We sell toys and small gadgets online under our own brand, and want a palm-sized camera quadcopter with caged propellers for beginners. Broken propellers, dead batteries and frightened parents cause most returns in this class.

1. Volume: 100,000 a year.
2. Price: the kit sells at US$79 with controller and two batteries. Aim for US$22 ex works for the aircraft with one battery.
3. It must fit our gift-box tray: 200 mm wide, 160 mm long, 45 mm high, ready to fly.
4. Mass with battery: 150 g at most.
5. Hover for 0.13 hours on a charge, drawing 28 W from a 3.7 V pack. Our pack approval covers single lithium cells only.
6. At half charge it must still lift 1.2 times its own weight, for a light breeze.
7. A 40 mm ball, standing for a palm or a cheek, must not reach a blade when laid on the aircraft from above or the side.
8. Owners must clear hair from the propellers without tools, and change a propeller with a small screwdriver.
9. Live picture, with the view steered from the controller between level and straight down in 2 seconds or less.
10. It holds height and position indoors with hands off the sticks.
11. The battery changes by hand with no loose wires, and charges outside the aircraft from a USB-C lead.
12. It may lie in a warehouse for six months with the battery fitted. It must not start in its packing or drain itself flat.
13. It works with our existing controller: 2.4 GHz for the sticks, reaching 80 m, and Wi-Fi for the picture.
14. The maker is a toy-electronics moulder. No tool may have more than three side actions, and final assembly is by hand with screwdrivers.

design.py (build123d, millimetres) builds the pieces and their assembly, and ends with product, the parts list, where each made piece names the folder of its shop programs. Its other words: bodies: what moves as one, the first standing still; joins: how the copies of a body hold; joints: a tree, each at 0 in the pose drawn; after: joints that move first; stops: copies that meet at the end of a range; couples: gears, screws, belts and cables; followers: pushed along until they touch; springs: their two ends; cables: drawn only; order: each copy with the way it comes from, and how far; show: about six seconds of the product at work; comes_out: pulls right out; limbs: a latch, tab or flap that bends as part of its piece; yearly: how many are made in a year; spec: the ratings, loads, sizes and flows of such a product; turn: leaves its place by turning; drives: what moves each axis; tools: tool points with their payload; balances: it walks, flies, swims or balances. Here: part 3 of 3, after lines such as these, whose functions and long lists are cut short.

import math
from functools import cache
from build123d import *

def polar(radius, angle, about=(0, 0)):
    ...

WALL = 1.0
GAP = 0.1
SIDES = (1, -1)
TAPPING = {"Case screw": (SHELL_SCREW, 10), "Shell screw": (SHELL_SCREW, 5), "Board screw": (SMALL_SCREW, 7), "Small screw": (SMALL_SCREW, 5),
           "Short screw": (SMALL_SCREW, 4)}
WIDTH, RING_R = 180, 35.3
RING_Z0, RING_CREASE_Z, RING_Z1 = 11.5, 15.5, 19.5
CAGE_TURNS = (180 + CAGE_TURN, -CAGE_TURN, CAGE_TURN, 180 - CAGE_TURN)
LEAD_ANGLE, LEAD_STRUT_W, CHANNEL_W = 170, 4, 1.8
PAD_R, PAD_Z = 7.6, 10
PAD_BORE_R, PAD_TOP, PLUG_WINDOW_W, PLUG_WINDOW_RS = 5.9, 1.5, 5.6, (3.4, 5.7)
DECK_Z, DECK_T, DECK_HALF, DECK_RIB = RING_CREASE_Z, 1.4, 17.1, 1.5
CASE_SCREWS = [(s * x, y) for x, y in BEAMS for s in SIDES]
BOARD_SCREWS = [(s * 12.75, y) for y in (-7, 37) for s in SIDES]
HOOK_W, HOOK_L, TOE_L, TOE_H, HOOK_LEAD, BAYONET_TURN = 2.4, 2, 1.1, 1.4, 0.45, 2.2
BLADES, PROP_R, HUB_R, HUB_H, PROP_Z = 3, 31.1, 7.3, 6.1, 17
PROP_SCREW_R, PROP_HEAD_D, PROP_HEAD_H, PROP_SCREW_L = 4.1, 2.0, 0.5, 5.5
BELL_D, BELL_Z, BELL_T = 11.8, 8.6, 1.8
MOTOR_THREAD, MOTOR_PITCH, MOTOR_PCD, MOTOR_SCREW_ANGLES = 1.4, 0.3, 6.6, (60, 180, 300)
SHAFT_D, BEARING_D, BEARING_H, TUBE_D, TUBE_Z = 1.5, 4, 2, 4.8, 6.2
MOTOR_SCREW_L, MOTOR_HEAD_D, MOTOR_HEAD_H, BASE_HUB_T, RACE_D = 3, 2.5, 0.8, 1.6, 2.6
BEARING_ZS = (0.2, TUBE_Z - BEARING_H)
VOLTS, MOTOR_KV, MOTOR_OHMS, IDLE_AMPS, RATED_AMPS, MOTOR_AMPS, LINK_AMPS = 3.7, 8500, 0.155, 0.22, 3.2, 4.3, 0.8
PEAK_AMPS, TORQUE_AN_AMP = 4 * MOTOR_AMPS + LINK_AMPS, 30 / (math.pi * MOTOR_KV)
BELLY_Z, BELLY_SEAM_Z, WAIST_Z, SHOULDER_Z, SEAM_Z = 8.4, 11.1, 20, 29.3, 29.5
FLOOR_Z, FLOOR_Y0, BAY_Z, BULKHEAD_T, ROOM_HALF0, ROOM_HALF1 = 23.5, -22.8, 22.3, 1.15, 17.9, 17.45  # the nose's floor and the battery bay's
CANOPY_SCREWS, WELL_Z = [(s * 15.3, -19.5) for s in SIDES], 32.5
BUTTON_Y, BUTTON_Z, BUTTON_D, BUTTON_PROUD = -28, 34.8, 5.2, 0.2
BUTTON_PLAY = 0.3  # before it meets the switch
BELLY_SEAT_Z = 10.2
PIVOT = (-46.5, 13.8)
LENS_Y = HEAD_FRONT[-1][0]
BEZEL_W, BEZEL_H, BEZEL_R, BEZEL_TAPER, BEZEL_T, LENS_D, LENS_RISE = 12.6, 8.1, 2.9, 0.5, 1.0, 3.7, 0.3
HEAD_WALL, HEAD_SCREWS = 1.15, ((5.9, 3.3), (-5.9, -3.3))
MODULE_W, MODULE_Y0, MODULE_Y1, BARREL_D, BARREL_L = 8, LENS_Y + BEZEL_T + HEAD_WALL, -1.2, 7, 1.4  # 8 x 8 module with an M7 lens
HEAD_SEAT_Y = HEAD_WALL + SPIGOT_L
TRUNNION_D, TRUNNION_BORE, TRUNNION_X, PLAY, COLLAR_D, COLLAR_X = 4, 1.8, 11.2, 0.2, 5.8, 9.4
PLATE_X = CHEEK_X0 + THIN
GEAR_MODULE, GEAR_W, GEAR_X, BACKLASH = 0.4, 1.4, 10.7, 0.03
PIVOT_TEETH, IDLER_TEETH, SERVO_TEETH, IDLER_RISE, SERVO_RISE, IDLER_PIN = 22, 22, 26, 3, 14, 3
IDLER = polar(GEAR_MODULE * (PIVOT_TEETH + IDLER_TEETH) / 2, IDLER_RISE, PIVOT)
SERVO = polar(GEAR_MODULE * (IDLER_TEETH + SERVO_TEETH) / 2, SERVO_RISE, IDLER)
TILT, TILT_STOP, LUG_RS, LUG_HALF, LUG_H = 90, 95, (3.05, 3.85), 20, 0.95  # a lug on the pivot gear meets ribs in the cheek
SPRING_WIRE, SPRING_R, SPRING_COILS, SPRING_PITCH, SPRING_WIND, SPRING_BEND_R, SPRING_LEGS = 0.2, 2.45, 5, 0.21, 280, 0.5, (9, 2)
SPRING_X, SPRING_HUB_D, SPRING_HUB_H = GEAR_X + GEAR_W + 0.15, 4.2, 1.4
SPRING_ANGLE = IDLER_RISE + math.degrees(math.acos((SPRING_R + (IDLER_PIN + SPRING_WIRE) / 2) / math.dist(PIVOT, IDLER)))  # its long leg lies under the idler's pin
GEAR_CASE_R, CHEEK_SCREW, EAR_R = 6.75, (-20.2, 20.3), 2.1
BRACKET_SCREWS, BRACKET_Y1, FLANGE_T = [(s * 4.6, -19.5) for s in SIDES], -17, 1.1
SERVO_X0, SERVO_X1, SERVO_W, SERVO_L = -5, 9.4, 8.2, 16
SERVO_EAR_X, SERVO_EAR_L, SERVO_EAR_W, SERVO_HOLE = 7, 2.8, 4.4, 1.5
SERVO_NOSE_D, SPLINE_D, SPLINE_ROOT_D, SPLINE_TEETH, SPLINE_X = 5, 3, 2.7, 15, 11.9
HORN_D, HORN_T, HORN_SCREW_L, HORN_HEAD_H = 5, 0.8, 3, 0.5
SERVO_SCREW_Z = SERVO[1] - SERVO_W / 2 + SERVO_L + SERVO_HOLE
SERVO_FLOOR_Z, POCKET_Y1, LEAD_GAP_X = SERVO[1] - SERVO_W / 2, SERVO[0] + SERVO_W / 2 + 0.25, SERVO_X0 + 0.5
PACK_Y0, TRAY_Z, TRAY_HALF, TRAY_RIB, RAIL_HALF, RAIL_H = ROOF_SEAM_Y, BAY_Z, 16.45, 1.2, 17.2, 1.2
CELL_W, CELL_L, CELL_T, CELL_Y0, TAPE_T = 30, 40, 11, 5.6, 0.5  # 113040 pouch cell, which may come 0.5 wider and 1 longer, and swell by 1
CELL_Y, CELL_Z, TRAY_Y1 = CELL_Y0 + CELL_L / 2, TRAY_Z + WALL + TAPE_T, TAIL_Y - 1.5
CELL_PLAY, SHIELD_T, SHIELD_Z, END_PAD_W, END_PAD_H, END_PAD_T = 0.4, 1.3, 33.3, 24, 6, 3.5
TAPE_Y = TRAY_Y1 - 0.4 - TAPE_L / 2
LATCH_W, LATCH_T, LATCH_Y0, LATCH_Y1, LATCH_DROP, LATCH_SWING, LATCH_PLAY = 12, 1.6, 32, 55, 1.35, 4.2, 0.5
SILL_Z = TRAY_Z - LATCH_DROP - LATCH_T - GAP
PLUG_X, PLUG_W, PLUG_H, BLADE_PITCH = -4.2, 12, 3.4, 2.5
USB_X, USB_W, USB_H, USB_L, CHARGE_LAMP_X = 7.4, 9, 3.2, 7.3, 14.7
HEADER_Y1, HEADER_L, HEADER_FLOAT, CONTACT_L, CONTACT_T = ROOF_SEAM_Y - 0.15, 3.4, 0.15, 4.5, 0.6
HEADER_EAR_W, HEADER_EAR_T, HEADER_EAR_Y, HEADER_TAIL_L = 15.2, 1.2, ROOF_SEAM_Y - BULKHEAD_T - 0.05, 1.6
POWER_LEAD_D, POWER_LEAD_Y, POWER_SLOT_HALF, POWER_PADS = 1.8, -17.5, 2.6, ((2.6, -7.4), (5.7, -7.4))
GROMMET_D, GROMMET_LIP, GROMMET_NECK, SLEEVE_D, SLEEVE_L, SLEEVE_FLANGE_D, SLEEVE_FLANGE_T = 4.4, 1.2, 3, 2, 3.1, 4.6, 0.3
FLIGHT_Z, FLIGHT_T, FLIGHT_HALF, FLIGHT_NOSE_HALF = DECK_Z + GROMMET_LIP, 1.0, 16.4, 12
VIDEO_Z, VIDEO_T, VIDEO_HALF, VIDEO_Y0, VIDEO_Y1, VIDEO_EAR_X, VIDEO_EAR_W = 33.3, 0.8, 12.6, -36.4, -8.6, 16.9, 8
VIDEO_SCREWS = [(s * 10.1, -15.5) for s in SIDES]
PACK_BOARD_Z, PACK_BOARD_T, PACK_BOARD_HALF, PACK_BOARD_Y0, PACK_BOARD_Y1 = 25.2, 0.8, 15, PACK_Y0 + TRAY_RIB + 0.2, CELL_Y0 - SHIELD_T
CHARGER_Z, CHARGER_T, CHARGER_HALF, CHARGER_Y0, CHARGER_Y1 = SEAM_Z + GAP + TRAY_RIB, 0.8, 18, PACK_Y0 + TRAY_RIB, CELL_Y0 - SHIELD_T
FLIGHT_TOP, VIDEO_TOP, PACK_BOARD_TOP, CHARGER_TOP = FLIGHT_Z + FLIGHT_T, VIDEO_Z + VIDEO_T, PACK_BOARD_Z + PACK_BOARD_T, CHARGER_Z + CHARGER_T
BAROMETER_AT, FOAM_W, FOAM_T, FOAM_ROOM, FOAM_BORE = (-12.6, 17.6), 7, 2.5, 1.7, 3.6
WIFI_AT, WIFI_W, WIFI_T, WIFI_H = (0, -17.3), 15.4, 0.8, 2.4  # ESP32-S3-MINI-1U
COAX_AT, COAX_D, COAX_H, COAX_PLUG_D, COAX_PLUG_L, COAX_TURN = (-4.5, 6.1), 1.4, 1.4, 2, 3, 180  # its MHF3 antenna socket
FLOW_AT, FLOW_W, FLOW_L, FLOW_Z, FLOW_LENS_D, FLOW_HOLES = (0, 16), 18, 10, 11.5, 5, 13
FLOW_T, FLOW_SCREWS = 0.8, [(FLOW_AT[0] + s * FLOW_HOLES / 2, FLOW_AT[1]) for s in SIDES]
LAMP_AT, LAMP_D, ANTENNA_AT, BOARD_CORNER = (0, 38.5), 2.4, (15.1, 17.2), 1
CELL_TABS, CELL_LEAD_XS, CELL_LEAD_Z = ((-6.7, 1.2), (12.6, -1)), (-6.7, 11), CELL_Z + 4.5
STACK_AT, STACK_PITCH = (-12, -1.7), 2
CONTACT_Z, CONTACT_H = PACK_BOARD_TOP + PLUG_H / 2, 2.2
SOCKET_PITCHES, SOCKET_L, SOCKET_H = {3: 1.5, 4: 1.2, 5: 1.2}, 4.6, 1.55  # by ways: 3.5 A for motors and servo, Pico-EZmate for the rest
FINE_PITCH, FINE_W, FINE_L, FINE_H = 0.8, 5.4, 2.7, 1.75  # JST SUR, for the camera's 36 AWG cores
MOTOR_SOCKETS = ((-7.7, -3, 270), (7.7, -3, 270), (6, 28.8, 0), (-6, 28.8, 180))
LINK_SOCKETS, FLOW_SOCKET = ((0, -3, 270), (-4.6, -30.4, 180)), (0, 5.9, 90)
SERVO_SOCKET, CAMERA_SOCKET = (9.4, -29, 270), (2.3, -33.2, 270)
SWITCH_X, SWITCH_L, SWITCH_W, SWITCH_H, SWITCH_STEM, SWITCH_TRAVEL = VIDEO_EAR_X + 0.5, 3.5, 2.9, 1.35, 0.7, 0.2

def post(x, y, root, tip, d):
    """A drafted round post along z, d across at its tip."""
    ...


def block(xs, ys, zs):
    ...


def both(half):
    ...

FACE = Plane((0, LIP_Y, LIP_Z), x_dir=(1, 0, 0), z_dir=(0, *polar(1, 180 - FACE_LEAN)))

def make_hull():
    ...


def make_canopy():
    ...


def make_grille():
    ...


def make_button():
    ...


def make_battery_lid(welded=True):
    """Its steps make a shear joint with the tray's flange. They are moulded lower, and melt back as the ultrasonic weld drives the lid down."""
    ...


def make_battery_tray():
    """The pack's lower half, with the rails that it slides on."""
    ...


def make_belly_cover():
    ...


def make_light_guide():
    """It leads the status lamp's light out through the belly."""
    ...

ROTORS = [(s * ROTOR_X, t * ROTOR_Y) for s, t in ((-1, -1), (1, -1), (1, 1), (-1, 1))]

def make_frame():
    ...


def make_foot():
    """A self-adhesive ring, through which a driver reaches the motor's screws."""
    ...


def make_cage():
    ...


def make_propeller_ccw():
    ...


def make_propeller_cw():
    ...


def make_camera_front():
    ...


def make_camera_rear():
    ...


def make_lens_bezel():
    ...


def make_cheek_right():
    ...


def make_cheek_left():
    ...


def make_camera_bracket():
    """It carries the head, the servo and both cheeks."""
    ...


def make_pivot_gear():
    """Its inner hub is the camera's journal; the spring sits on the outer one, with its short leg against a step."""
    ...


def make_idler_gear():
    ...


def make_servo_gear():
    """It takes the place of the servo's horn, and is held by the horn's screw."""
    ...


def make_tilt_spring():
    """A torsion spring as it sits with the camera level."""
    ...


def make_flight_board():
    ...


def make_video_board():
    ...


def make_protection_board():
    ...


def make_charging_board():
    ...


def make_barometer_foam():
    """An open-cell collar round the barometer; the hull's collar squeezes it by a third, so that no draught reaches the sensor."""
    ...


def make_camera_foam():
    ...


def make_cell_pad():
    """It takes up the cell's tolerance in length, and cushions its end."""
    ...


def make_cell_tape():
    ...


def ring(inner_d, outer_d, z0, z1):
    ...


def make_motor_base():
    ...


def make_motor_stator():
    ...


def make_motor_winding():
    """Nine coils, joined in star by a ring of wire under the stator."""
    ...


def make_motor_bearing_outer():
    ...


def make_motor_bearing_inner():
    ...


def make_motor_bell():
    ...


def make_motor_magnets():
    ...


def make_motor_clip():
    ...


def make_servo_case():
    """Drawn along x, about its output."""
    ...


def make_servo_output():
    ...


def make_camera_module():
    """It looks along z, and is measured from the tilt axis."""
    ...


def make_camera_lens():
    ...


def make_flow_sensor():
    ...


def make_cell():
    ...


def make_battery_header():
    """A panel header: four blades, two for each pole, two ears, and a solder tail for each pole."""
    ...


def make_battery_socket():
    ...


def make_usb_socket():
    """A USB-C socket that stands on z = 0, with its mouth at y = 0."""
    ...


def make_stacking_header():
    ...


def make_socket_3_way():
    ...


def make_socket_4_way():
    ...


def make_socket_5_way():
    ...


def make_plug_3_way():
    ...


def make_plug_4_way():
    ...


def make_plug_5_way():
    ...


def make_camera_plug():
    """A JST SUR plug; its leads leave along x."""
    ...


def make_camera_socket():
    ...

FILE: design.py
def make_wi_fi_module():
    """Its shield leaves the antenna socket free."""
    x, y = COAX_AT
    with BuildPart() as module:
        add([block(both(WIFI_W / 2), both(WIFI_W / 2), (0, WIFI_T)), block(both(WIFI_W / 2 - 0.3), both(WIFI_W / 2 - 0.3), (WIFI_T, WIFI_H))])
        add(block((-WIFI_W, x + 1.6), (y - 1.6, WIFI_W), (WIFI_T, WIFI_H)), mode=Mode.SUBTRACT)
        with Locations((x, y, WIFI_T)):
            Cylinder(COAX_D / 2, COAX_H - 0.5, align=(Align.CENTER, Align.CENTER, Align.MIN))
    return module.part


def make_antenna_plug():
    with BuildPart() as plug:
        add([post(0, 0, COAX_H, 0.2, COAX_PLUG_D), block((0, COAX_PLUG_L), both(0.55), (0.3, COAX_H))])
        Cylinder(COAX_D / 2, COAX_H - 0.5, align=(Align.CENTER, Align.CENTER, Align.MIN), mode=Mode.SUBTRACT)
    return plug.part


def make_switch():
    """A side-push switch; its stem points along x, to the origin."""
    with BuildPart() as switch:
        add(block((-SWITCH_STEM - SWITCH_W, -SWITCH_STEM), both(SWITCH_L / 2), (0, SWITCH_H)))
        add(block((-SWITCH_STEM - 1 - SWITCH_TRAVEL, 0), both(0.88), (0.22, SWITCH_H - 0.22)), mode=Mode.SUBTRACT)
    return switch.part


def make_switch_stem():
    with BuildPart() as stem:
        add(block((-SWITCH_STEM - 1, 0), both(0.85), (0.25, SWITCH_H - 0.25)))
    return stem.part


def make_grommet():
    with BuildPart() as grommet:
        add(ring(SLEEVE_D, GROMMET_D, 0, 2 * GROMMET_LIP + FLIGHT_T))
        fillet(grommet.edges().filter_by(GeomType.CIRCLE).group_by(SortBy.RADIUS)[-1], 0.4)
        add(ring(GROMMET_NECK, 2 * GROMMET_D, GROMMET_LIP, GROMMET_LIP + FLIGHT_T), mode=Mode.SUBTRACT)
    return grommet.part


def make_sleeve():
    """The screw tightens on it. Its flange, which is wider than the board's hole, squeezes the grommet by a set amount."""
    with BuildPart() as sleeve:
        add([ring(MOTOR_THREAD + GAP, SLEEVE_D, 0, SLEEVE_L), ring(MOTOR_THREAD + GAP, SLEEVE_FLANGE_D, SLEEVE_L, SLEEVE_L + SLEEVE_FLANGE_T)])
    return sleeve.part


def screw(d, length, head_d, head_h, point):
    """A cross-recessed pan head; point is the length of its tapered tip."""
    tip = 0.15 if point > 0.3 else d / 2 - point
    with BuildPart() as part:
        with BuildSketch(Plane.XZ) as section:
            Polygon((0, -length), (tip, -length), (d / 2, point - length), (d / 2, 0), (head_d / 2, 0), (head_d / 2, head_h), (0, head_h), align=None)
            fillet(section.vertices().group_by(Axis.Y)[-1].sort_by(Axis.X)[-1], 0.45 * head_h)
        revolve(axis=Axis.Z)
        with BuildSketch(Plane.XY.offset(head_h)):
            Rectangle(0.55 * head_d, 0.13 * head_d)
            Rectangle(0.13 * head_d, 0.55 * head_d)
        extrude(amount=-0.55 * head_h, mode=Mode.SUBTRACT)
    return part.part


def tapping(d, length):
    return screw(d, length, round(1.9 * d, 1), 0.83 * d, 0.8 * d)


def make_motor_screw():
    return screw(MOTOR_THREAD, MOTOR_SCREW_L, MOTOR_HEAD_D, MOTOR_HEAD_H, 0.15)


def make_horn_screw():
    return screw(MOTOR_THREAD, HORN_SCREW_L, MOTOR_HEAD_D, HORN_HEAD_H, 0.15)


def make_propeller_screw():
    return screw(MOTOR_THREAD, PROP_SCREW_L, PROP_HEAD_D, PROP_HEAD_H, 0.15)


# ---------------------------------------------------------------- places
UP, TO_RIGHT, TO_LEFT, TO_NOSE = (180, 0, 0), (0, -90, 0), (0, 90, 0), (-90, 0, 0)  # where a screw points
LEAD_TURNS = (180 - LEAD_ANGLE, LEAD_ANGLE, -LEAD_ANGLE, LEAD_ANGLE - 180)
BLADE_TURNS, SPINS = (179, 174, 0, -1), (1, -1, 1, -1)
STATORS = [Location((*at, PAD_Z), a) for at, a in zip(ROTORS, LEAD_TURNS)]
BELLS = [Location((*at, PAD_Z), a) for at, a in zip(ROTORS, BLADE_TURNS)]
PROPS = [Location((*at, PROP_Z), a) for at, a in zip(ROTORS, BLADE_TURNS)]
HEAD = Location((0, *PIVOT))
SOCKETS = {3: [*[(s, FLIGHT_Z) for s in MOTOR_SOCKETS], (SERVO_SOCKET, VIDEO_TOP)], 4: [(FLOW_SOCKET, FLIGHT_Z)], 5: list(zip(LINK_SOCKETS, (FLIGHT_Z, VIDEO_TOP)))}
CAMERA_PLUG = Location((*CAMERA_SOCKET[:2], VIDEO_TOP), CAMERA_SOCKET[2])
COAX = Location((WIFI_AT[0] + COAX_AT[0], WIFI_AT[1] + COAX_AT[1], VIDEO_TOP + WIFI_T), COAX_TURN)
SPRING = Location(Plane.YZ.offset(SPRING_X)) * Location(PIVOT, SPRING_ANGLE)


def socket_places(ways):
    return [Location((x, y, z), a) * Location((0, 0, 0), UP if z == VIDEO_TOP else (0, 0, 0)) for (x, y, a), z in SOCKETS[ways]]


if __name__ == "__main__":
    cage, foot, grommet, sleeve = make_cage(), make_foot(), make_grommet(), make_sleeve()
    prop_ccw, prop_cw = make_propeller_ccw(), make_propeller_cw()
    base, stator, winding, bell, magnets, clip = make_motor_base(), make_motor_stator(), make_motor_winding(), make_motor_bell(), make_motor_magnets(), make_motor_clip()
    outer_ring, inner_ring = make_motor_bearing_outer(), make_motor_bearing_inner()
    motor_screw, prop_screw = make_motor_screw(), make_propeller_screw()
    socket_3, socket_4, socket_5 = make_socket_3_way(), make_socket_4_way(), make_socket_5_way()
    plug_3, plug_4, plug_5 = make_plug_3_way(), make_plug_4_way(), make_plug_5_way()
    screws = {name: tapping(*size) for name, size in TAPPING.items()}
    assembly = Compound(children=[
        Location() * make_frame(),  # Frame-1
        Location() * make_hull(),  # Hull-1
        Location() * make_canopy(),  # Canopy-1
        Location(FACE) * make_grille(),  # Grille-1
        Location() * make_button(),  # Button-1
        Location() * make_belly_cover(),  # Belly cover-1
        Location((*LAMP_AT, BELLY_Z)) * make_light_guide(),  # Light guide-1
        *[Location((*at, 0)) * foot for at in ROTORS],  # Foot
        *[Location((*at, RING_Z1), a) * cage for at, a in zip(ROTORS, CAGE_TURNS)],  # Cage
        *[place * prop_ccw for place in PROPS[0::2]],  # Propeller CCW
        *[place * prop_cw for place in PROPS[1::2]],  # Propeller CW
        *[place * Location((0, s * PROP_SCREW_R, HUB_H - PROP_HEAD_H - GAP)) * prop_screw for place in PROPS for s in SIDES],  # Propeller screw
        *[place * base for place in STATORS],  # Motor base
        *[place * stator for place in STATORS],  # Motor stator
        *[place * winding for place in STATORS],  # Motor winding
        *[place * Location((0, 0, z)) * outer_ring for place in STATORS for z in BEARING_ZS],  # Motor bearing outer
        *[place * Location((0, 0, z)) * inner_ring for place in BELLS for z in BEARING_ZS],  # Motor bearing inner
        *[place * bell for place in BELLS],  # Motor bell
        *[place * magnets for place in BELLS],  # Motor magnets
        *[place * clip for place in BELLS],  # Motor clip
        *[place * Location((*polar(MOTOR_PCD / 2, a), -PAD_TOP), UP) * motor_screw for place in STATORS for a in MOTOR_SCREW_ANGLES],  # Motor screw
        HEAD * make_camera_front(),  # Camera front-1
        HEAD * make_camera_rear(),  # Camera rear-1
        HEAD * Location((0, LENS_Y + BEZEL_T, LENS_RISE), (90, 0, 0)) * make_lens_bezel(),  # Lens bezel-1
        HEAD * Location((0, 0, LENS_RISE), (90, 0, 0)) * make_camera_module(),  # Camera module-1
        HEAD * Location((0, 0, LENS_RISE), (90, 0, 0)) * make_camera_lens(),  # Camera lens-1
        HEAD * Location((0, MODULE_Y1, LENS_RISE), (-90, 0, 0)) * make_camera_foam(),  # Camera foam-1
        Location() * make_camera_bracket(),  # Camera bracket-1

        Location() * make_cheek_right(),  # Cheek right-1
        Location() * make_cheek_left(),  # Cheek left-1
        Location(Plane.YZ.offset(GEAR_X)) * Location(PIVOT) * make_pivot_gear(),  # Pivot gear-1
        Location(Plane.YZ.offset(GEAR_X)) * Location(IDLER) * make_idler_gear(),  # Idler gear-1
        Location(Plane.YZ.offset(GEAR_X)) * Location(SERVO) * make_servo_gear(),  # Servo gear-1
        Location((SPLINE_X + HORN_T, *SERVO), TO_LEFT) * make_horn_screw(),  # Horn screw-1
        SPRING * make_tilt_spring(),  # Tilt spring-1
        Location((0, *SERVO)) * make_servo_case(),  # Servo case-1
        Location((0, *SERVO)) * make_servo_output(),  # Servo output-1
        Location((0, 0, FLIGHT_Z)) * make_flight_board(),  # Flight board-1
        Location((0, 0, VIDEO_Z)) * make_video_board(),  # Video board-1
        *[Location((*at, DECK_Z)) * grommet for at in BOARD_SCREWS],  # Grommet
        *[Location((*at, DECK_Z)) * sleeve for at in BOARD_SCREWS],  # Sleeve
        Location((*BAROMETER_AT, FLIGHT_TOP)) * make_barometer_foam(),  # Barometer foam-1
        Location((PLUG_X, HEADER_Y1, CONTACT_Z)) * make_battery_header(),  # Battery header-1
        Location((SWITCH_X, BUTTON_Y, VIDEO_TOP)) * make_switch(),  # Switch-1
        Location((SWITCH_X, BUTTON_Y, VIDEO_TOP)) * make_switch_stem(),  # Switch stem-1
        Location((*FLOW_AT, FLOW_Z)) * make_flow_sensor(),  # Flow sensor-1
        *[place * socket_3 for place in socket_places(3)],  # Socket 3 way
        *[place * socket_4 for place in socket_places(4)],  # Socket 4 way
        *[place * socket_5 for place in socket_places(5)],  # Socket 5 way
        *[place * plug_3 for place in socket_places(3)],  # Plug 3 way
        *[place * plug_4 for place in socket_places(4)],  # Plug 4 way
        *[place * plug_5 for place in socket_places(5)],  # Plug 5 way
        CAMERA_PLUG * make_camera_socket(),  # Camera socket-1
        CAMERA_PLUG * make_camera_plug(),  # Camera plug-1
        Location((*WIFI_AT, VIDEO_TOP)) * make_wi_fi_module(),  # Wi-Fi module-1
        COAX * make_antenna_plug(),  # Antenna plug-1
        Location() * make_battery_lid(),  # Battery lid-1
        Location() * make_battery_tray(),  # Battery tray-1
        Location((0, 0, PACK_BOARD_Z)) * make_protection_board(),  # Protection board-1
        Location((0, 0, CHARGER_Z)) * make_charging_board(),  # Charging board-1
        Location((*STACK_AT, PACK_BOARD_TOP)) * make_stacking_header(),  # Stacking header-1
        Location((PLUG_X, PACK_Y0, PACK_BOARD_TOP)) * make_battery_socket(),  # Battery socket-1
        Location((USB_X, PACK_Y0 + GAP, CHARGER_TOP)) * make_usb_socket(),  # USB socket-1
        Location((0, TAPE_Y, CELL_Z - TAPE_T)) * make_cell_tape(),  # Cell tape-1
        Location((0, CELL_Y, CELL_Z)) * make_cell(),  # Cell-1
        Location((0, CELL_Y0 + CELL_L, CELL_Z + END_PAD_H / 2), TO_NOSE) * make_cell_pad(),  # Cell pad-1
        *[Location((*at, BELLY_SEAT_Z), UP) * screws["Case screw"] for at in CASE_SCREWS],  # Case screw
        *[Location((*at, WELL_Z - WALL), UP) * screws["Shell screw"] for at in CANOPY_SCREWS],  # Shell screw
        *[Location((*at, FLOOR_Z - WALL - FLANGE_T), UP) * screws["Shell screw"] for at in BRACKET_SCREWS],  # Shell screw
        *[Location((*at, DECK_Z + SLEEVE_L + SLEEVE_FLANGE_T)) * screws["Board screw"] for at in BOARD_SCREWS],  # Board screw
        *[Location((*at, VIDEO_TOP)) * screws["Small screw"] for at in VIDEO_SCREWS],  # Small screw
        *[HEAD * Location((x, HEAD_SEAT_Y, z), TO_NOSE) * screws["Small screw"] for x, z in HEAD_SCREWS],  # Small screw
        *[Location((s * (PLATE_X + WALL), *CHEEK_SCREW), way) * screws["Short screw"] for s, way in zip(SIDES, (TO_LEFT, TO_RIGHT))],  # Short screw
        Location((SERVO_EAR_X, SERVO[0], SERVO_SCREW_Z), TO_RIGHT) * screws["Short screw"],  # Short screw-3
        *[Location((*at, FLOW_Z), UP) * screws["Short screw"] for at in FLOW_SCREWS],  # Short screw
    ])


# ---------------------------------------------------------------- product
def made(name, material, finish, **more):
    return {name: {"folder": name.lower().replace(" ", "_"), "material": material, "finish": finish, **more}}


def bought(name, unit, material, finish, grams, **more):
    return {name: {"bought": unit, "material": material, "finish": finish, "grams": grams, **more}}


def thread(male, start, end):
    return {"male": male, "d": MOTOR_THREAD, "pitch": MOTOR_PITCH, "from": list(start), "to": list(end)}


def copies(name, *numbers):
    return [f"{name}-{n}" for n in numbers]


def put(names, way, travel):
    return {"put": [names] if isinstance(names, str) else names, "from": list(way), "travel": travel}


def fixed_half(k):
    return [f"Motor base-{k}", f"Motor stator-{k}", f"Motor winding-{k}", *copies("Motor bearing outer", 2 * k - 1, 2 * k)]


def turning_half(k):
    return [f"Motor bell-{k}", f"Motor magnets-{k}", f"Motor clip-{k}", *copies("Motor bearing inner", 2 * k - 1, 2 * k)]


def plug_end(socket, z, leaving=False, reach=SOCKET_L / 2):
    """Where a lead meets its plug, under the flight board or on top of the video board."""
    x, y, angle = socket
    return ["frame", [*polar(reach, angle, (x, y)), z + (0.9 if z == VIDEO_TOP else -0.9)], [*polar(1 if leaving else -1, angle), 0]]


def motor_way(k):
    """From the windings, through the pad, under the strut and the deck's beams, toward the socket."""
    (x, y), angle = ROTORS[k], LEAD_TURNS[k]
    bend = [polar(2.6, a, (6.9, 10.15)) for a in (180, 210, 240, 270)]
    s, strut = math.copysign(1, x), ((4.2, 11.7), *bend, (8.5, 7.55), (12, 7.55), (17, 7.55), (22, 7.95), (27, 9.35), (31, 11.1), (34.5, 12.2))
    front = ((17.2, -29.4, 12.5), (15.1, -26.8, 11.6), (14, -23, 10.5), (10.6, -18, 10.45), (9.1, -12.6, 10.6), (8.4, -9, 13.4))
    deck = front if y < 0 else ((17, 30.1, 12.6), (13, 29.4, 13.1))
    return way(*[(*polar(r, angle, (x, y)), z) for r, z in strut], *[(s * a, b, c) for a, b, c in deck])


def cores(points, pitch, d, colours, plugs=(-1,), twist=0):
    """Wires in a bundle, which fan out to the ways of a plug at the ends that plugs names, and twist by so many degrees from end to end.
    At each plug the colours lie from left to right, seen from above along the lead; under the flight board, way 1 is the one on the right."""
    count, line, frames = len(colours), [Vector(point[1]) for point in points], []
    aside = Vector(points[-1][2]).cross(Vector(0, 0, 1))
    for before, after in reversed(list(zip(line[:1] + line, line[1:] + line[-1:]))):
        along = (after - before).normalized()
        aside = (aside - along * aside.dot(along)).normalized().rotate(Axis((0, 0, 0), along), twist / len(line))
        frames.insert(0, (aside, aside.cross(along)))
    places, wires = sorted(polar(0.52 * d / math.sin(math.pi / count), 30 + k * 360 / count) for k in range(count)), []
    for k, ((u, v), colour) in enumerate(zip(places, colours)):
        offsets = [aside * u + up * v for aside, up in frames]
        for end in plugs:
            offsets[end] = Vector(points[end][2]).cross(Vector(0, 0, 1)) * pitch * (k - (count - 1) / 2)
        wires.append({"d": d, "finish": f"{colour} rubber", "through": [[body, list(at + offset), *heading] for (body, _, *heading), at, offset in zip(points, line, offsets)]})
    return wires


def power_way(side, pad):
    """From a tail of the header, down through the floor and the deck, and up into the flight board."""
    tail, x = PLUG_X + side * BLADE_PITCH, side * (POWER_LEAD_D / 2 + GAP)
    turn = [(x + (pad[0] - x) * a / 180, *polar((pad[1] - POWER_LEAD_Y) / 2, 180 + a, ((pad[1] + POWER_LEAD_Y) / 2, DECK_Z))) for a in (0, 45, 90, 135)]
    return [["frame", [tail, HEADER_Y1 - HEADER_L - HEADER_TAIL_L, CONTACT_Z], [0, -1, 0]], *way((0.7 * tail + 0.3 * x, -15.1, 26.9), (0.25 * tail + 0.75 * x, -17, 24.5), (x, POWER_LEAD_Y, 21), *turn),
            ["frame", [*pad, FLIGHT_Z], [0, 0, 1]]]


def lead_loop():
    """The slack of the camera's lead: half a turn under the tilt axis, away from the cheek's rib, which closes and opens as the camera tilts."""
    turns = ((-12.4, 0.5, 140), (-12.9, 1.8, 145), (-12.8, 3.3, 175), (-12.3, 3.9, 220), (-11.8, 3.9, 265), (-11.5, 4.1, 305), (-11.45, 4.9, 340))
    return way(*[(x, *polar(r, angle, PIVOT)) for x, r, angle in turns])


def way(*points, body="frame"):
    return [[body, list(p)] for p in points]


WHITE, BLACK, ABOVE, BELOW = "#f2f2f2 plastic", "#1c1c1c plastic", (0, 0, 1), (0, 0, -1)
RIGHT, LEFT, AHEAD, BEHIND = (1, 0, 0), (-1, 0, 0), (0, -1, 0), (0, 1, 0)
MOTOR = f"1104 brushless outrunner motor, {MOTOR_KV} rpm/V, {MOTOR_OHMS} ohm, {VOLTS} V {MOTOR_AMPS} A"
SERVO_UNIT = "2 g micro servo with potentiometer, 3.7 V 0.2 A, 20 mN m"
CAMERA_UNIT = "USB camera module 8 x 8, 480p, M7 lens, 3.3 V 0.3 W"
CONNECTORS = {3: "low wire-to-board connector pair, 3 ways, 1.5 mm pitch, 26 AWG, 3.5 A", **{n: f"Pico-EZmate connector pair, {n} ways, 28 AWG, 3 A" for n in (4, 5)}}
FINE_CONNECTOR = "JST SUR connector pair, 4 ways, 36 AWG, 0.2 A"
SWITCH_UNIT = "side-push tactile switch EVQP7A, 12 V 50 mA"
PROP_NAMES = ("Propeller CCW-1", "Propeller CW-1", "Propeller CCW-2", "Propeller CW-2")
FOUR, SERVO_RATIO, STALL_TORQUE = (1, 2, 3, 4), PIVOT_TEETH / SERVO_TEETH, 0.02
PACK = ["Battery tray-1", "Battery lid-1", "Protection board-1", "Charging board-1", "Stacking header-1", "Battery socket-1", "USB socket-1", "Cell tape-1", "Cell-1", "Cell pad-1"]
FLIGHT_ENDS, VIDEO_ENDS = [*copies("3 way", *FOUR), "4 way-1", "5 way-1"], ["3 way-5", "5 way-2"]
BUTTON_STROKE = BUTTON_PLAY + SWITCH_TRAVEL

product = {
    "name": "Caged-propeller camera quadcopter",
    "yearly": 100000,
    "pieces": {
        **made("Frame", "PC-ABS", WHITE), **made("Hull", "ABS", WHITE), **made("Canopy", "ABS", WHITE), **made("Grille", "ABS", WHITE),
        **made("Button", "ABS", BLACK), **made("Belly cover", "ABS", BLACK), **made("Light guide", "PC", "clear"), **made("Foot", "rubber", "grey rubber"),
        **made("Cage", "PA6-GF30", BLACK), **made("Propeller CCW", "PA6", BLACK), **made("Propeller CW", "PA6", BLACK),
        **made("Camera front", "ABS", BLACK), **made("Camera rear", "ABS", BLACK), **made("Lens bezel", "acrylic", "#8c8c8c plastic"),
        **made("Camera bracket", "PA6", BLACK), **made("Cheek right", "PA6", BLACK), **made("Cheek left", "PA6", BLACK),
        **made("Pivot gear", "acetal (POM)", "white plastic"), **made("Idler gear", "PA6", "#d8d2b8 plastic"), **made("Servo gear", "acetal (POM)", "white plastic"),
        **made("Tilt spring", "spring steel", "steel", flexible=True),
        **made("Flight board", "FR4", "green"), **made("Video board", "FR4", "green"),
        **made("Protection board", "FR4", "green"), **made("Charging board", "FR4", "green"),
        **made("Battery lid", "ABS", WHITE, set=True), **made("Battery tray", "ABS", WHITE),
        **made("Barometer foam", "foam", "black foam"), **made("Camera foam", "foam", "black foam"), **made("Cell tape", "foam", "black foam"), **made("Cell pad", "foam", "black foam"),
        **bought("Motor base", MOTOR, "aluminium", "aluminium", 0.5, threads=[thread(False, (*polar(MOTOR_PCD / 2, a), 0), (*polar(MOTOR_PCD / 2, a), BASE_HUB_T)) for a in MOTOR_SCREW_ANGLES]),
        **bought("Motor stator", MOTOR, "steel", "#2f6b45 paint", 1.2), **bought("Motor winding", MOTOR, "copper", "copper", 0.7),
        **bought("Motor bearing outer", MOTOR, "steel", "steel", 0.08), **bought("Motor bearing inner", MOTOR, "steel", "steel", 0.04),
        **bought("Motor bell", MOTOR, "steel", "chrome", 1.9, threads=[thread(False, (0, s * PROP_SCREW_R, BELL_Z), (0, s * PROP_SCREW_R, BELL_Z - BELL_T)) for s in SIDES]),
        **bought("Motor magnets", MOTOR, "neodymium", "nickel", 0.95), **bought("Motor clip", MOTOR, "steel", "blackened steel", 0.01),
        **bought("Motor screw", "pan head screw M1.4x3, JCIS 10-70 type 3, with locking patch", "steel", "blackened steel", 0.05, threads=[thread(True, (0, 0, 0), (0, 0, -MOTOR_SCREW_L))]),
        **bought("Propeller screw", "pan head screw M1.4x5.5, JCIS 10-70 type 1, with locking patch", "steel", "chrome", 0.06, threads=[thread(True, (0, 0, 0), (0, 0, -PROP_SCREW_L))]),
        **bought("Servo case", SERVO_UNIT, "plastic", BLACK, 1.9),
        **bought("Servo output", SERVO_UNIT, "plastic", "white plastic", 0.1, threads=[thread(False, (SPLINE_X, 0, 0), (SPLINE_X - HORN_SCREW_L, 0, 0))]),
        **bought("Horn screw", "pan head screw M1.4x3, JCIS 10-70 type 2, with locking patch", "steel", "chrome", 0.04, threads=[thread(True, (0, 0, 0), (0, 0, -HORN_SCREW_L))]),
        **bought("Camera module", CAMERA_UNIT, "plastic", BLACK, 0.7), **bought("Camera lens", CAMERA_UNIT, "glass", "#16404f paint", 0.1),
        **bought("Flow sensor", "optical flow sensor module, UART, 3.3 V 0.1 W", "plastic", BLACK, 0.8),
        **bought("Switch", SWITCH_UNIT, "plastic", "steel", 0.03), **bought("Switch stem", SWITCH_UNIT, "plastic", BLACK, 0.01),
        **bought("Grommet", "silicone damping grommet, 2 mm bore, for a 3 mm hole", "silicone", "blue rubber", 0.04),
        **bought("Sleeve", f"flanged brass bush {SLEEVE_D} x {MOTOR_THREAD + GAP:.1f} x {SLEEVE_L}, flange {SLEEVE_FLANGE_D}", "brass", "brass", 0.07),
        **bought("Stacking header", "pin header, 3 ways, 2 mm pitch, 2 A", "plastic", BLACK, 0.1),
        **bought("Cell", "lithium polymer pouch cell 113040, 3.7 V 1000 mAh 25C", "lithium polymer", "aluminium", 25),
        **bought("Battery header", "blade battery header for a panel, 4 ways, 2.5 mm pitch, 10 A a blade", "plastic", BLACK, 0.6),
        **bought("Battery socket", "blade battery socket, 4 ways, 2.5 mm pitch, sprung contacts, 10 A a blade", "plastic", BLACK, 0.5),
        **bought("USB socket", "USB-C socket, 16 pins, for the top of a board, 5 V 3 A", "steel", "nickel", 0.3),
        **{name: piece for n in SOCKETS for kind in ("Socket", "Plug")
           for name, piece in bought(f"{kind} {n} way", CONNECTORS[n], "plastic", "#e8e2cf plastic" if kind == "Socket" else BLACK, 0.01 * n).items()},
        **bought("Camera socket", FINE_CONNECTOR, "plastic", "#e8e2cf plastic", 0.03), **bought("Camera plug", FINE_CONNECTOR, "plastic", "white plastic", 0.02),
        **bought("Wi-Fi module", "Wi-Fi module ESP32-S3-MINI-1U, 3.3 V 0.8 W", "steel", "nickel", 1.0),
        **bought("Antenna plug", "MHF3 plug of a 2.4 GHz sleeve dipole on 0.8 mm coaxial cable", "brass", "gold", 0.03),
        **{name: {"bought": f"TAPPING {d}x{length}"} for name, (d, length) in TAPPING.items()},
    },
    "bodies": {
        "frame": ["Frame-1"],
        **{f"rotor {k}": [*turning_half(k), PROP_NAMES[k - 1], *copies("Propeller screw", 2 * k - 1, 2 * k)] for k in FOUR},
        "camera": ["Camera front-1", "Camera rear-1", "Lens bezel-1", "Camera module-1", "Camera lens-1", "Camera foam-1", "Pivot gear-1", *copies("Small screw", 3, 4)],
        "idler": ["Idler gear-1"],
        "servo output": ["Servo output-1", "Servo gear-1", "Horn screw-1"],
        "button": ["Button-1"],
        "switch stem": ["Switch stem-1"],
        "battery": PACK,
    },
    "joins": [
        *[[f"Cage-{k}", "Frame-1", "snap"] for k in FOUR],
        *[[f"Foot-{k}", "Frame-1", "glue"] for k in FOUR],
        ["Lens bezel-1", "Camera front-1", "glue"], ["Light guide-1", "Belly cover-1", "glue"], ["Barometer foam-1", "Flight board-1", "glue"],
        ["Camera foam-1", "Camera module-1", "glue"], ["Pivot gear-1", "Camera front-1", "press"], ["Antenna plug-1", "Wi-Fi module-1", "press"],
        *[[c, "Flight board-1", "solder"] for c in (*copies("Socket 3 way", *FOUR), "Socket 4 way-1", "Socket 5 way-1")],
        *[[c, "Video board-1", "solder"] for c in ("Switch-1", "Socket 3 way-5", "Camera socket-1", "Socket 5 way-2", "Wi-Fi module-1")],
        ["Battery socket-1", "Protection board-1", "solder"], ["USB socket-1", "Charging board-1", "solder"], *[["Stacking header-1", f"{name} board-1", "solder"] for name in ("Protection", "Charging")],
        ["Cell tape-1", "Battery tray-1", "glue"], ["Cell-1", "Cell tape-1", "glue"], ["Cell pad-1", "Cell-1", "glue"],
        ["Battery lid-1", "Battery tray-1", "weld"],
    ],
    "joints": [
        *[{"name": f"rotor {k}", "type": "hinge", "on": "frame", "moves": f"rotor {k}", "at": [*ROTORS[k - 1], PAD_Z + TUBE_Z / 2], "axis": [0, 0, SPINS[k - 1]]} for k in FOUR],
        {"name": "camera tilt", "type": "hinge", "on": "frame", "moves": "camera", "at": [0, *PIVOT], "axis": [1, 0, 0], "range": [-TILT, TILT]},
        {"name": "idler", "type": "hinge", "on": "frame", "moves": "idler", "at": [GEAR_X, *IDLER], "axis": [1, 0, 0]},
        {"name": "servo output", "type": "hinge", "on": "frame", "moves": "servo output", "at": [GEAR_X, *SERVO], "axis": [1, 0, 0]},
        {"name": "power button", "type": "slide", "on": "frame", "moves": "button", "at": [SWITCH_X, BUTTON_Y, BUTTON_Z], "axis": [-1, 0, 0], "range": [0, BUTTON_STROKE]},
        {"name": "switch", "type": "slide", "on": "frame", "moves": "switch stem", "at": [SWITCH_X, BUTTON_Y, BUTTON_Z], "axis": [-1, 0, 0], "range": [0, SWITCH_TRAVEL]},
        # A pinch of 3.5 N on the tab and the shelf lifts the barb over the sill
        {"name": "battery", "type": "slide", "on": "frame", "moves": "battery", "at": [0, CELL_Y, TRAY_Z], "axis": [0, 1, 0], "range": [0, 58], "comes_out": True,
         "after": {"battery latch": LATCH_SWING}},
    ],
    "limbs": [{"name": "battery latch", "of": "Battery tray-1", "box": [[-LATCH_W / 2 - 0.4, LATCH_Y0, SILL_Z - 2], [LATCH_W / 2 + 0.4, LATCH_Y1 + 0.5, TRAY_Z - 0.04]],
               "at": [0, LATCH_Y0, TRAY_Z - LATCH_T / 2], "axis": [1, 0, 0], "range": [0, LATCH_SWING]}],
    "springs": [{"copy": "Tilt spring-1", "from": ["frame", list((SPRING * Pos(SPRING_R, -SPRING_LEGS[0], 0)).position)],
                 "to": ["camera", list((SPRING * Pos(SPRING_R - SPRING_BEND_R - SPRING_LEGS[1], SPRING_BEND_R, SPRING_COILS * SPRING_PITCH)).position)]}],
    "stops": [{"joint": "power button", "at": 0, "between": ["Button-1", "Canopy-1"]}, {"joint": "power button", "at": BUTTON_STROKE, "between": ["Button-1", "Switch stem-1"]},
              {"joint": "switch", "at": SWITCH_TRAVEL, "between": ["Switch stem-1", "Switch-1"]}, {"joint": "battery", "at": 0, "between": ["Battery tray-1", "Hull-1"]}],
    "followers": [{"joint": "switch", "between": ["Switch stem-1", "Button-1"], "toward": -1}],
    "couples": [{"follows": "idler", "drive": "camera tilt", "ratio": -PIVOT_TEETH / IDLER_TEETH, "between": ["Idler gear-1", "Pivot gear-1"]},
                {"follows": "servo output", "drive": "idler", "ratio": -IDLER_TEETH / SERVO_TEETH, "between": ["Servo gear-1", "Idler gear-1"]}],
    # A rotor hovers at 15,400 rpm, 2.85 mN m and 2.8 A, and reaches 19,500 rpm at its peak current. The four lift 1.6 times the weight, and still 1.5 at half charge.
    # The speed listed is where the motor's torque runs out.
    "drives": [*[{"joint": f"rotor {k}", "by": [f"Motor stator-{k}", f"Motor bell-{k}"], "rated": round((RATED_AMPS - IDLE_AMPS) * TORQUE_AN_AMP, 4),
                  "peak": round((MOTOR_AMPS - IDLE_AMPS) * TORQUE_AN_AMP, 4), "speed": round(6 * MOTOR_KV * VOLTS), "brake": False} for k in FOUR],
               {"joint": "camera tilt", "by": ["Servo case-1", "Servo output-1"], "rated": round(0.35 * STALL_TORQUE * SERVO_RATIO, 3),
                "peak": round(0.9 * STALL_TORQUE * SERVO_RATIO, 3), "speed": 90, "brake": False}],
    "tools": [{"on": "Camera lens-1", "at": [0, PIVOT[0] + LENS_Y, PIVOT[1] + LENS_RISE], "payload_kg": 0}],
    "balances": True,
    # Supply rails
    #   Cell, 3.7 V, 8.2 A in hover (6 minutes with a reserve) and 18 A at most: two leads to the protection board, which trips above 27 A, then the blade socket,
    #   the header in the hull, and two soft 20 AWG leads that leave the flight board free on its grommets.
    #   USB-C, 5 V, with the pack out: the charging board, which reaches the protected cell and its thermistor through the stacking header.
    #   VBAT, behind the flight board's main switch and shunt: four bridges, 4.3 A each, which is 3.5 A rms in a lead and a plug's way; 0.8 A goes by the link lead
    #   to the video board and the servo. The processor trims the throttles to keep the shunt's current under 18 A.
    #   3.3 V, 0.2 A, regulator on the flight board: processor, inertial sensor, barometer, receiver, four motor controllers, flow sensor, status lamp.
    #   In a climb on a low cell it sinks to 3 V; the chips work down to 2.2 V, and the bridges' low sides are rated at 3 V of gate.
    #   3.3 V, 0.5 A, regulator behind a 4 V step-up converter on the video board, which holds it however the cell sags: Wi-Fi module and camera.
    # Loads and inputs
    #   Each motor: its own bridge and controller, which senses the back voltage and stops a blocked rotor; three 26 AWG leads under its strut. No brake and no encoder.
    #   Tilt servo: pulses from the Wi-Fi module, three-core lead; its potentiometer is read inside it.
    #   Camera: USB to the Wi-Fi module, four 36 AWG cores through the left trunnion. Flow sensor: UART to the processor, four-core lead.
    #   Power and stop button: through the link lead to the toggle of the main switch, which cuts the bridges, the servo and both 3.3 V rails with no processor's help.
    #   Link lead, way to like way: 1 red VBAT, 2 black ground, 3 yellow button, 4 white and 5 green UART. Flow lead: 1 red 3.3 V, 2 black ground, 3 white and 4 green UART.
    "cables": [
        *[wire for k in range(4) for wire in cores([*motor_way(k), plug_end(MOTOR_SOCKETS[k], FLIGHT_Z)], SOCKET_PITCHES[3], 0.8, ["black"] * 3)],
        *cores([["camera", [-MODULE_W / 2, PIVOT[0] + MODULE_Y1 - 0.5, PIVOT[1]]], ["camera", [-7.5, PIVOT[0] - 0.2, PIVOT[1]]], ["camera", [-TRUNNION_X, *PIVOT], [-1, 0, 0]], *lead_loop(),
                *way((-11.45, -39.8, 13.7), (-11.45, -37.2, 14.2), (-11.5, -33, 15.2), (-10.2, -30.9, 16.6), (-8.2, -30.6, 20.5), (-7.8, -30.8, 26), (-6.6, -32, 29.6), (-3, -34.3, 31.2),
                     (0.4, -36.7, 31.8), (1.7, -37.8, 33.4), (2.2, -37, 34.9)), plug_end(CAMERA_SOCKET, VIDEO_TOP, reach=FINE_L / 2 + 0.7)],
               FINE_PITCH, 0.39, ("red", "white", "green", "black")),
        *cores([*way((SERVO_X0 + 2.5, SERVO[0] - 0.5, SERVO_FLOOR_Z + SERVO_L), (-2, -29.1, 30.2), (0, -29.9, 31.2), (3.2, -31.6, 31), (6.3, -34.2, 30.6), (8.3, -36.9, 31.2),
                     (8.9, -38, 33), (9.2, -37, 34.9), (9.4, -34.4, 35.3)), plug_end(SERVO_SOCKET, VIDEO_TOP)], SOCKET_PITCHES[3], 0.6, ("orange", "red", "brown")),
        *cores([plug_end(LINK_SOCKETS[1], VIDEO_TOP, leaving=True),
                *way((-11, -30.2, 35.4), (-13.9, -29.8, 34.9), (-15.2, -29.3, 32.6), (-13.8, -28.8, 30.4), (-10.6, -28.3, 29.6), (-8.1, -27.9, 27.4), (-7.4, -27.8, 22), (-7.3, -27.6, 16.6),
                     (-7.2, -25.6, 12.4), (-6.3, -21.5, 10.5), (-4, -16.5, 10.4), (-2, -12.4, 10.6), (-0.8, -9, 13.5)), plug_end(LINK_SOCKETS[0], FLIGHT_Z)],
               SOCKET_PITCHES[5], 0.6, ("green", "white", "yellow", "black", "red"), plugs=(0, -1), twist=-90),
        *cores([["frame", [FLOW_AT[0], FLOW_AT[1] - FLOW_L / 2, FLOW_Z + FLOW_T / 2], [0, -1, 0]],
                *way((0.6, 7.5, 11.6), (3.6, 4.6, 11.4), (7.4, 5.6, 12.2), (8.3, 9, 13.6), (6, 12, 14.7), (2.2, 12.1, 15.4)), plug_end(FLOW_SOCKET, FLIGHT_Z)],
               SOCKET_PITCHES[4], 0.6, ("green", "white", "black", "red")),
        *[{"d": POWER_LEAD_D, "finish": colour, "through": power_way(side, pad)} for side, pad, colour in zip((-1, 1), POWER_PADS, ("red rubber", "black rubber"))],
        *[{"d": 1.3, "finish": colour, "through": [["battery", [x, CELL_Y0, CELL_LEAD_Z], [0, -1, 0]], ["battery", [*tab, PACK_BOARD_TOP], [0, 0, -1]]]}
          for x, tab, colour in zip(CELL_LEAD_XS, CELL_TABS, ("red rubber", "black rubber"))],
        # The receiver's quarter-wave wire, and the Wi-Fi module's coaxial antenna
        {"d": 0.6, "finish": "white rubber", "through": [["frame", [*ANTENNA_AT, FLIGHT_TOP], [0, 0, 1]], *way((15.1, 16.3, 19.7), (14.8, 13, 20.5), (13, 3, 20.5), (8, -10, 20.5))]},
        {"d": 0.8, "finish": "grey rubber", "through": [["frame", list((COAX * Pos(COAX_PLUG_L, 0, COAX_H - 0.55)).position), [*polar(1, COAX_TURN), 0]],
            *way((-10.4, -12.4, 36.3), (-11.3, -16, 37.2), (-11, -22, 37.8), (-10, -30, 37.8), (-3, -33, 37.8), (6, -33, 37.8))]},
    ],
    # Each plug comes on its lead. The battery's leads are soldered into the flight board from below, before the belly cover goes on.
    "order": [
        {"put": ["Frame-1"]},
        *[put([*fixed_half(k), *turning_half(k)], ABOVE, 25) for k in FOUR],
        put(copies("Motor screw", *range(1, 13)), BELOW, 15),
        put(copies("Foot", *FOUR), BELOW, 5),
        {"group": "flight unit", "steps": [
            {"put": ["Flight board-1"]},
            put([f"Socket {end}" for end in FLIGHT_ENDS], BELOW, 5),
            put("Barometer foam-1", ABOVE, 15),
            put(copies("Grommet", *FOUR), ABOVE, 6),
            put(copies("Sleeve", *FOUR), ABOVE, 6)]},
        put("@flight unit", ABOVE, 25),
        put(copies("Board screw", *FOUR), ABOVE, 20),
        {"group": "fuselage", "steps": [
            {"put": ["Hull-1"]},
            {"group": "gimbal", "steps": [
                {"put": ["Camera bracket-1"]},
                {"put": ["Servo case-1", "Servo output-1"], "path": [[-4.3, 0, 0], [0, 0, 30]]},
                put("Short screw-3", LEFT, 20),
                {"group": "camera head", "steps": [
                    {"put": ["Camera front-1"]},
                    put("Lens bezel-1", AHEAD, 5),
                    put(["Camera module-1", "Camera lens-1"], BEHIND, 12),
                    put("Camera foam-1", BEHIND, 10),
                    put("Camera rear-1", BEHIND, 10),
                    put(copies("Small screw", 3, 4), BEHIND, 18)]},
                put("@camera head", ABOVE, 30),
                put(["Pivot gear-1", "Servo gear-1"], RIGHT, 8),
                put(["Horn screw-1", "Idler gear-1"], RIGHT, 8),
                put("Tilt spring-1", RIGHT, 8),
                put("Cheek right-1", RIGHT, 10),
                put("Cheek left-1", LEFT, 10),
                put("Short screw-1", RIGHT, 10),
                put("Short screw-2", LEFT, 10)]},
            put("@gimbal", BELOW, 30),
            put(copies("Shell screw", 3, 4), BELOW, 25),
            put("Battery header-1", ABOVE, 15),
            {"group": "video unit", "steps": [
                {"put": ["Video board-1"]},
                put([*[f"Socket {end}" for end in VIDEO_ENDS], "Camera socket-1", "Wi-Fi module-1"], ABOVE, 5),
                put(["Switch-1", "Switch stem-1"], ABOVE, 5)]},
            put("@video unit", ABOVE, 10),
            put(copies("Small screw", 1, 2), ABOVE, 10),
            put([*[f"Plug {end}" for end in VIDEO_ENDS], "Antenna plug-1"], ABOVE, 15),
            put("Camera plug-1", AHEAD, 12),
            put("Grille-1", ABOVE, 15),
            {"group": "roof", "steps": [{"put": ["Canopy-1"]}, {"put": ["Button-1"], "path": [[-6, 0, 0], [0, 0, -15]]}]},
            put("@roof", ABOVE, 15),
            put(copies("Shell screw", 1, 2), BELOW, 32)]},
        put("@fuselage", ABOVE, 30),
        put([*[f"Plug {end}" for end in FLIGHT_ENDS], "Flow sensor-1"], BELOW, 18),
        put(copies("Short screw", 4, 5), BELOW, 18),
        {"group": "belly", "steps": [{"put": ["Belly cover-1"]}, put("Light guide-1", ABOVE, 10)]},
        put("@belly", BELOW, 20),
        put(copies("Case screw", *FOUR), BELOW, 25),
        put(list(PROP_NAMES), ABOVE, 30),
        put(copies("Propeller screw", *range(1, 9)), ABOVE, 30),
        *[{**put(f"Cage-{k}", ABOVE, 30), "turn": {"at": [*ROTORS[k - 1], RING_Z1], "axis": [0, 0, 1], "angle": -BAYONET_TURN}} for k in FOUR],
        {"group": "battery pack", "steps": [
            {"put": ["Battery tray-1"]},
            put("Cell tape-1", ABOVE, 10),
            {"group": "padded cell", "steps": [{"put": ["Cell-1"]}, put("Cell pad-1", BEHIND, 5)]},
            put("@padded cell", ABOVE, 12),
            {"group": "pack circuit", "steps": [{"put": ["Protection board-1"]}, put(["Battery socket-1", "Stacking header-1"], ABOVE, 8)]},
            put("@pack circuit", ABOVE, 15),
            {"group": "charging unit", "steps": [{"put": ["Charging board-1"]}, put("USB socket-1", ABOVE, 8)]},
            put("@charging unit", ABOVE, 10),
            put("Battery lid-1", ABOVE, 15)]},
        put("@battery pack", BEHIND, 85),
    ],
    "show": [
        {"move": {"power button": BUTTON_STROKE}, "seconds": 0.3},
        {"move": {"power button": 0}, "light": True, "seconds": 0.3},
        *[{"move": {**{f"rotor {k}": turn for k in FOUR}, "camera tilt": tilt}, "seconds": seconds, "steady": True}
          for turn, tilt, seconds in ((360, 0, 0.8), (1800, 90, 1.6), (3600, -40, 2), (4680, 0, 1.2))],
    ],
    "spec": {"size": [WIDTH, None, None], "grams": 129, "volts": VOLTS, "watts": 28, "run_hours": 0.13},
}
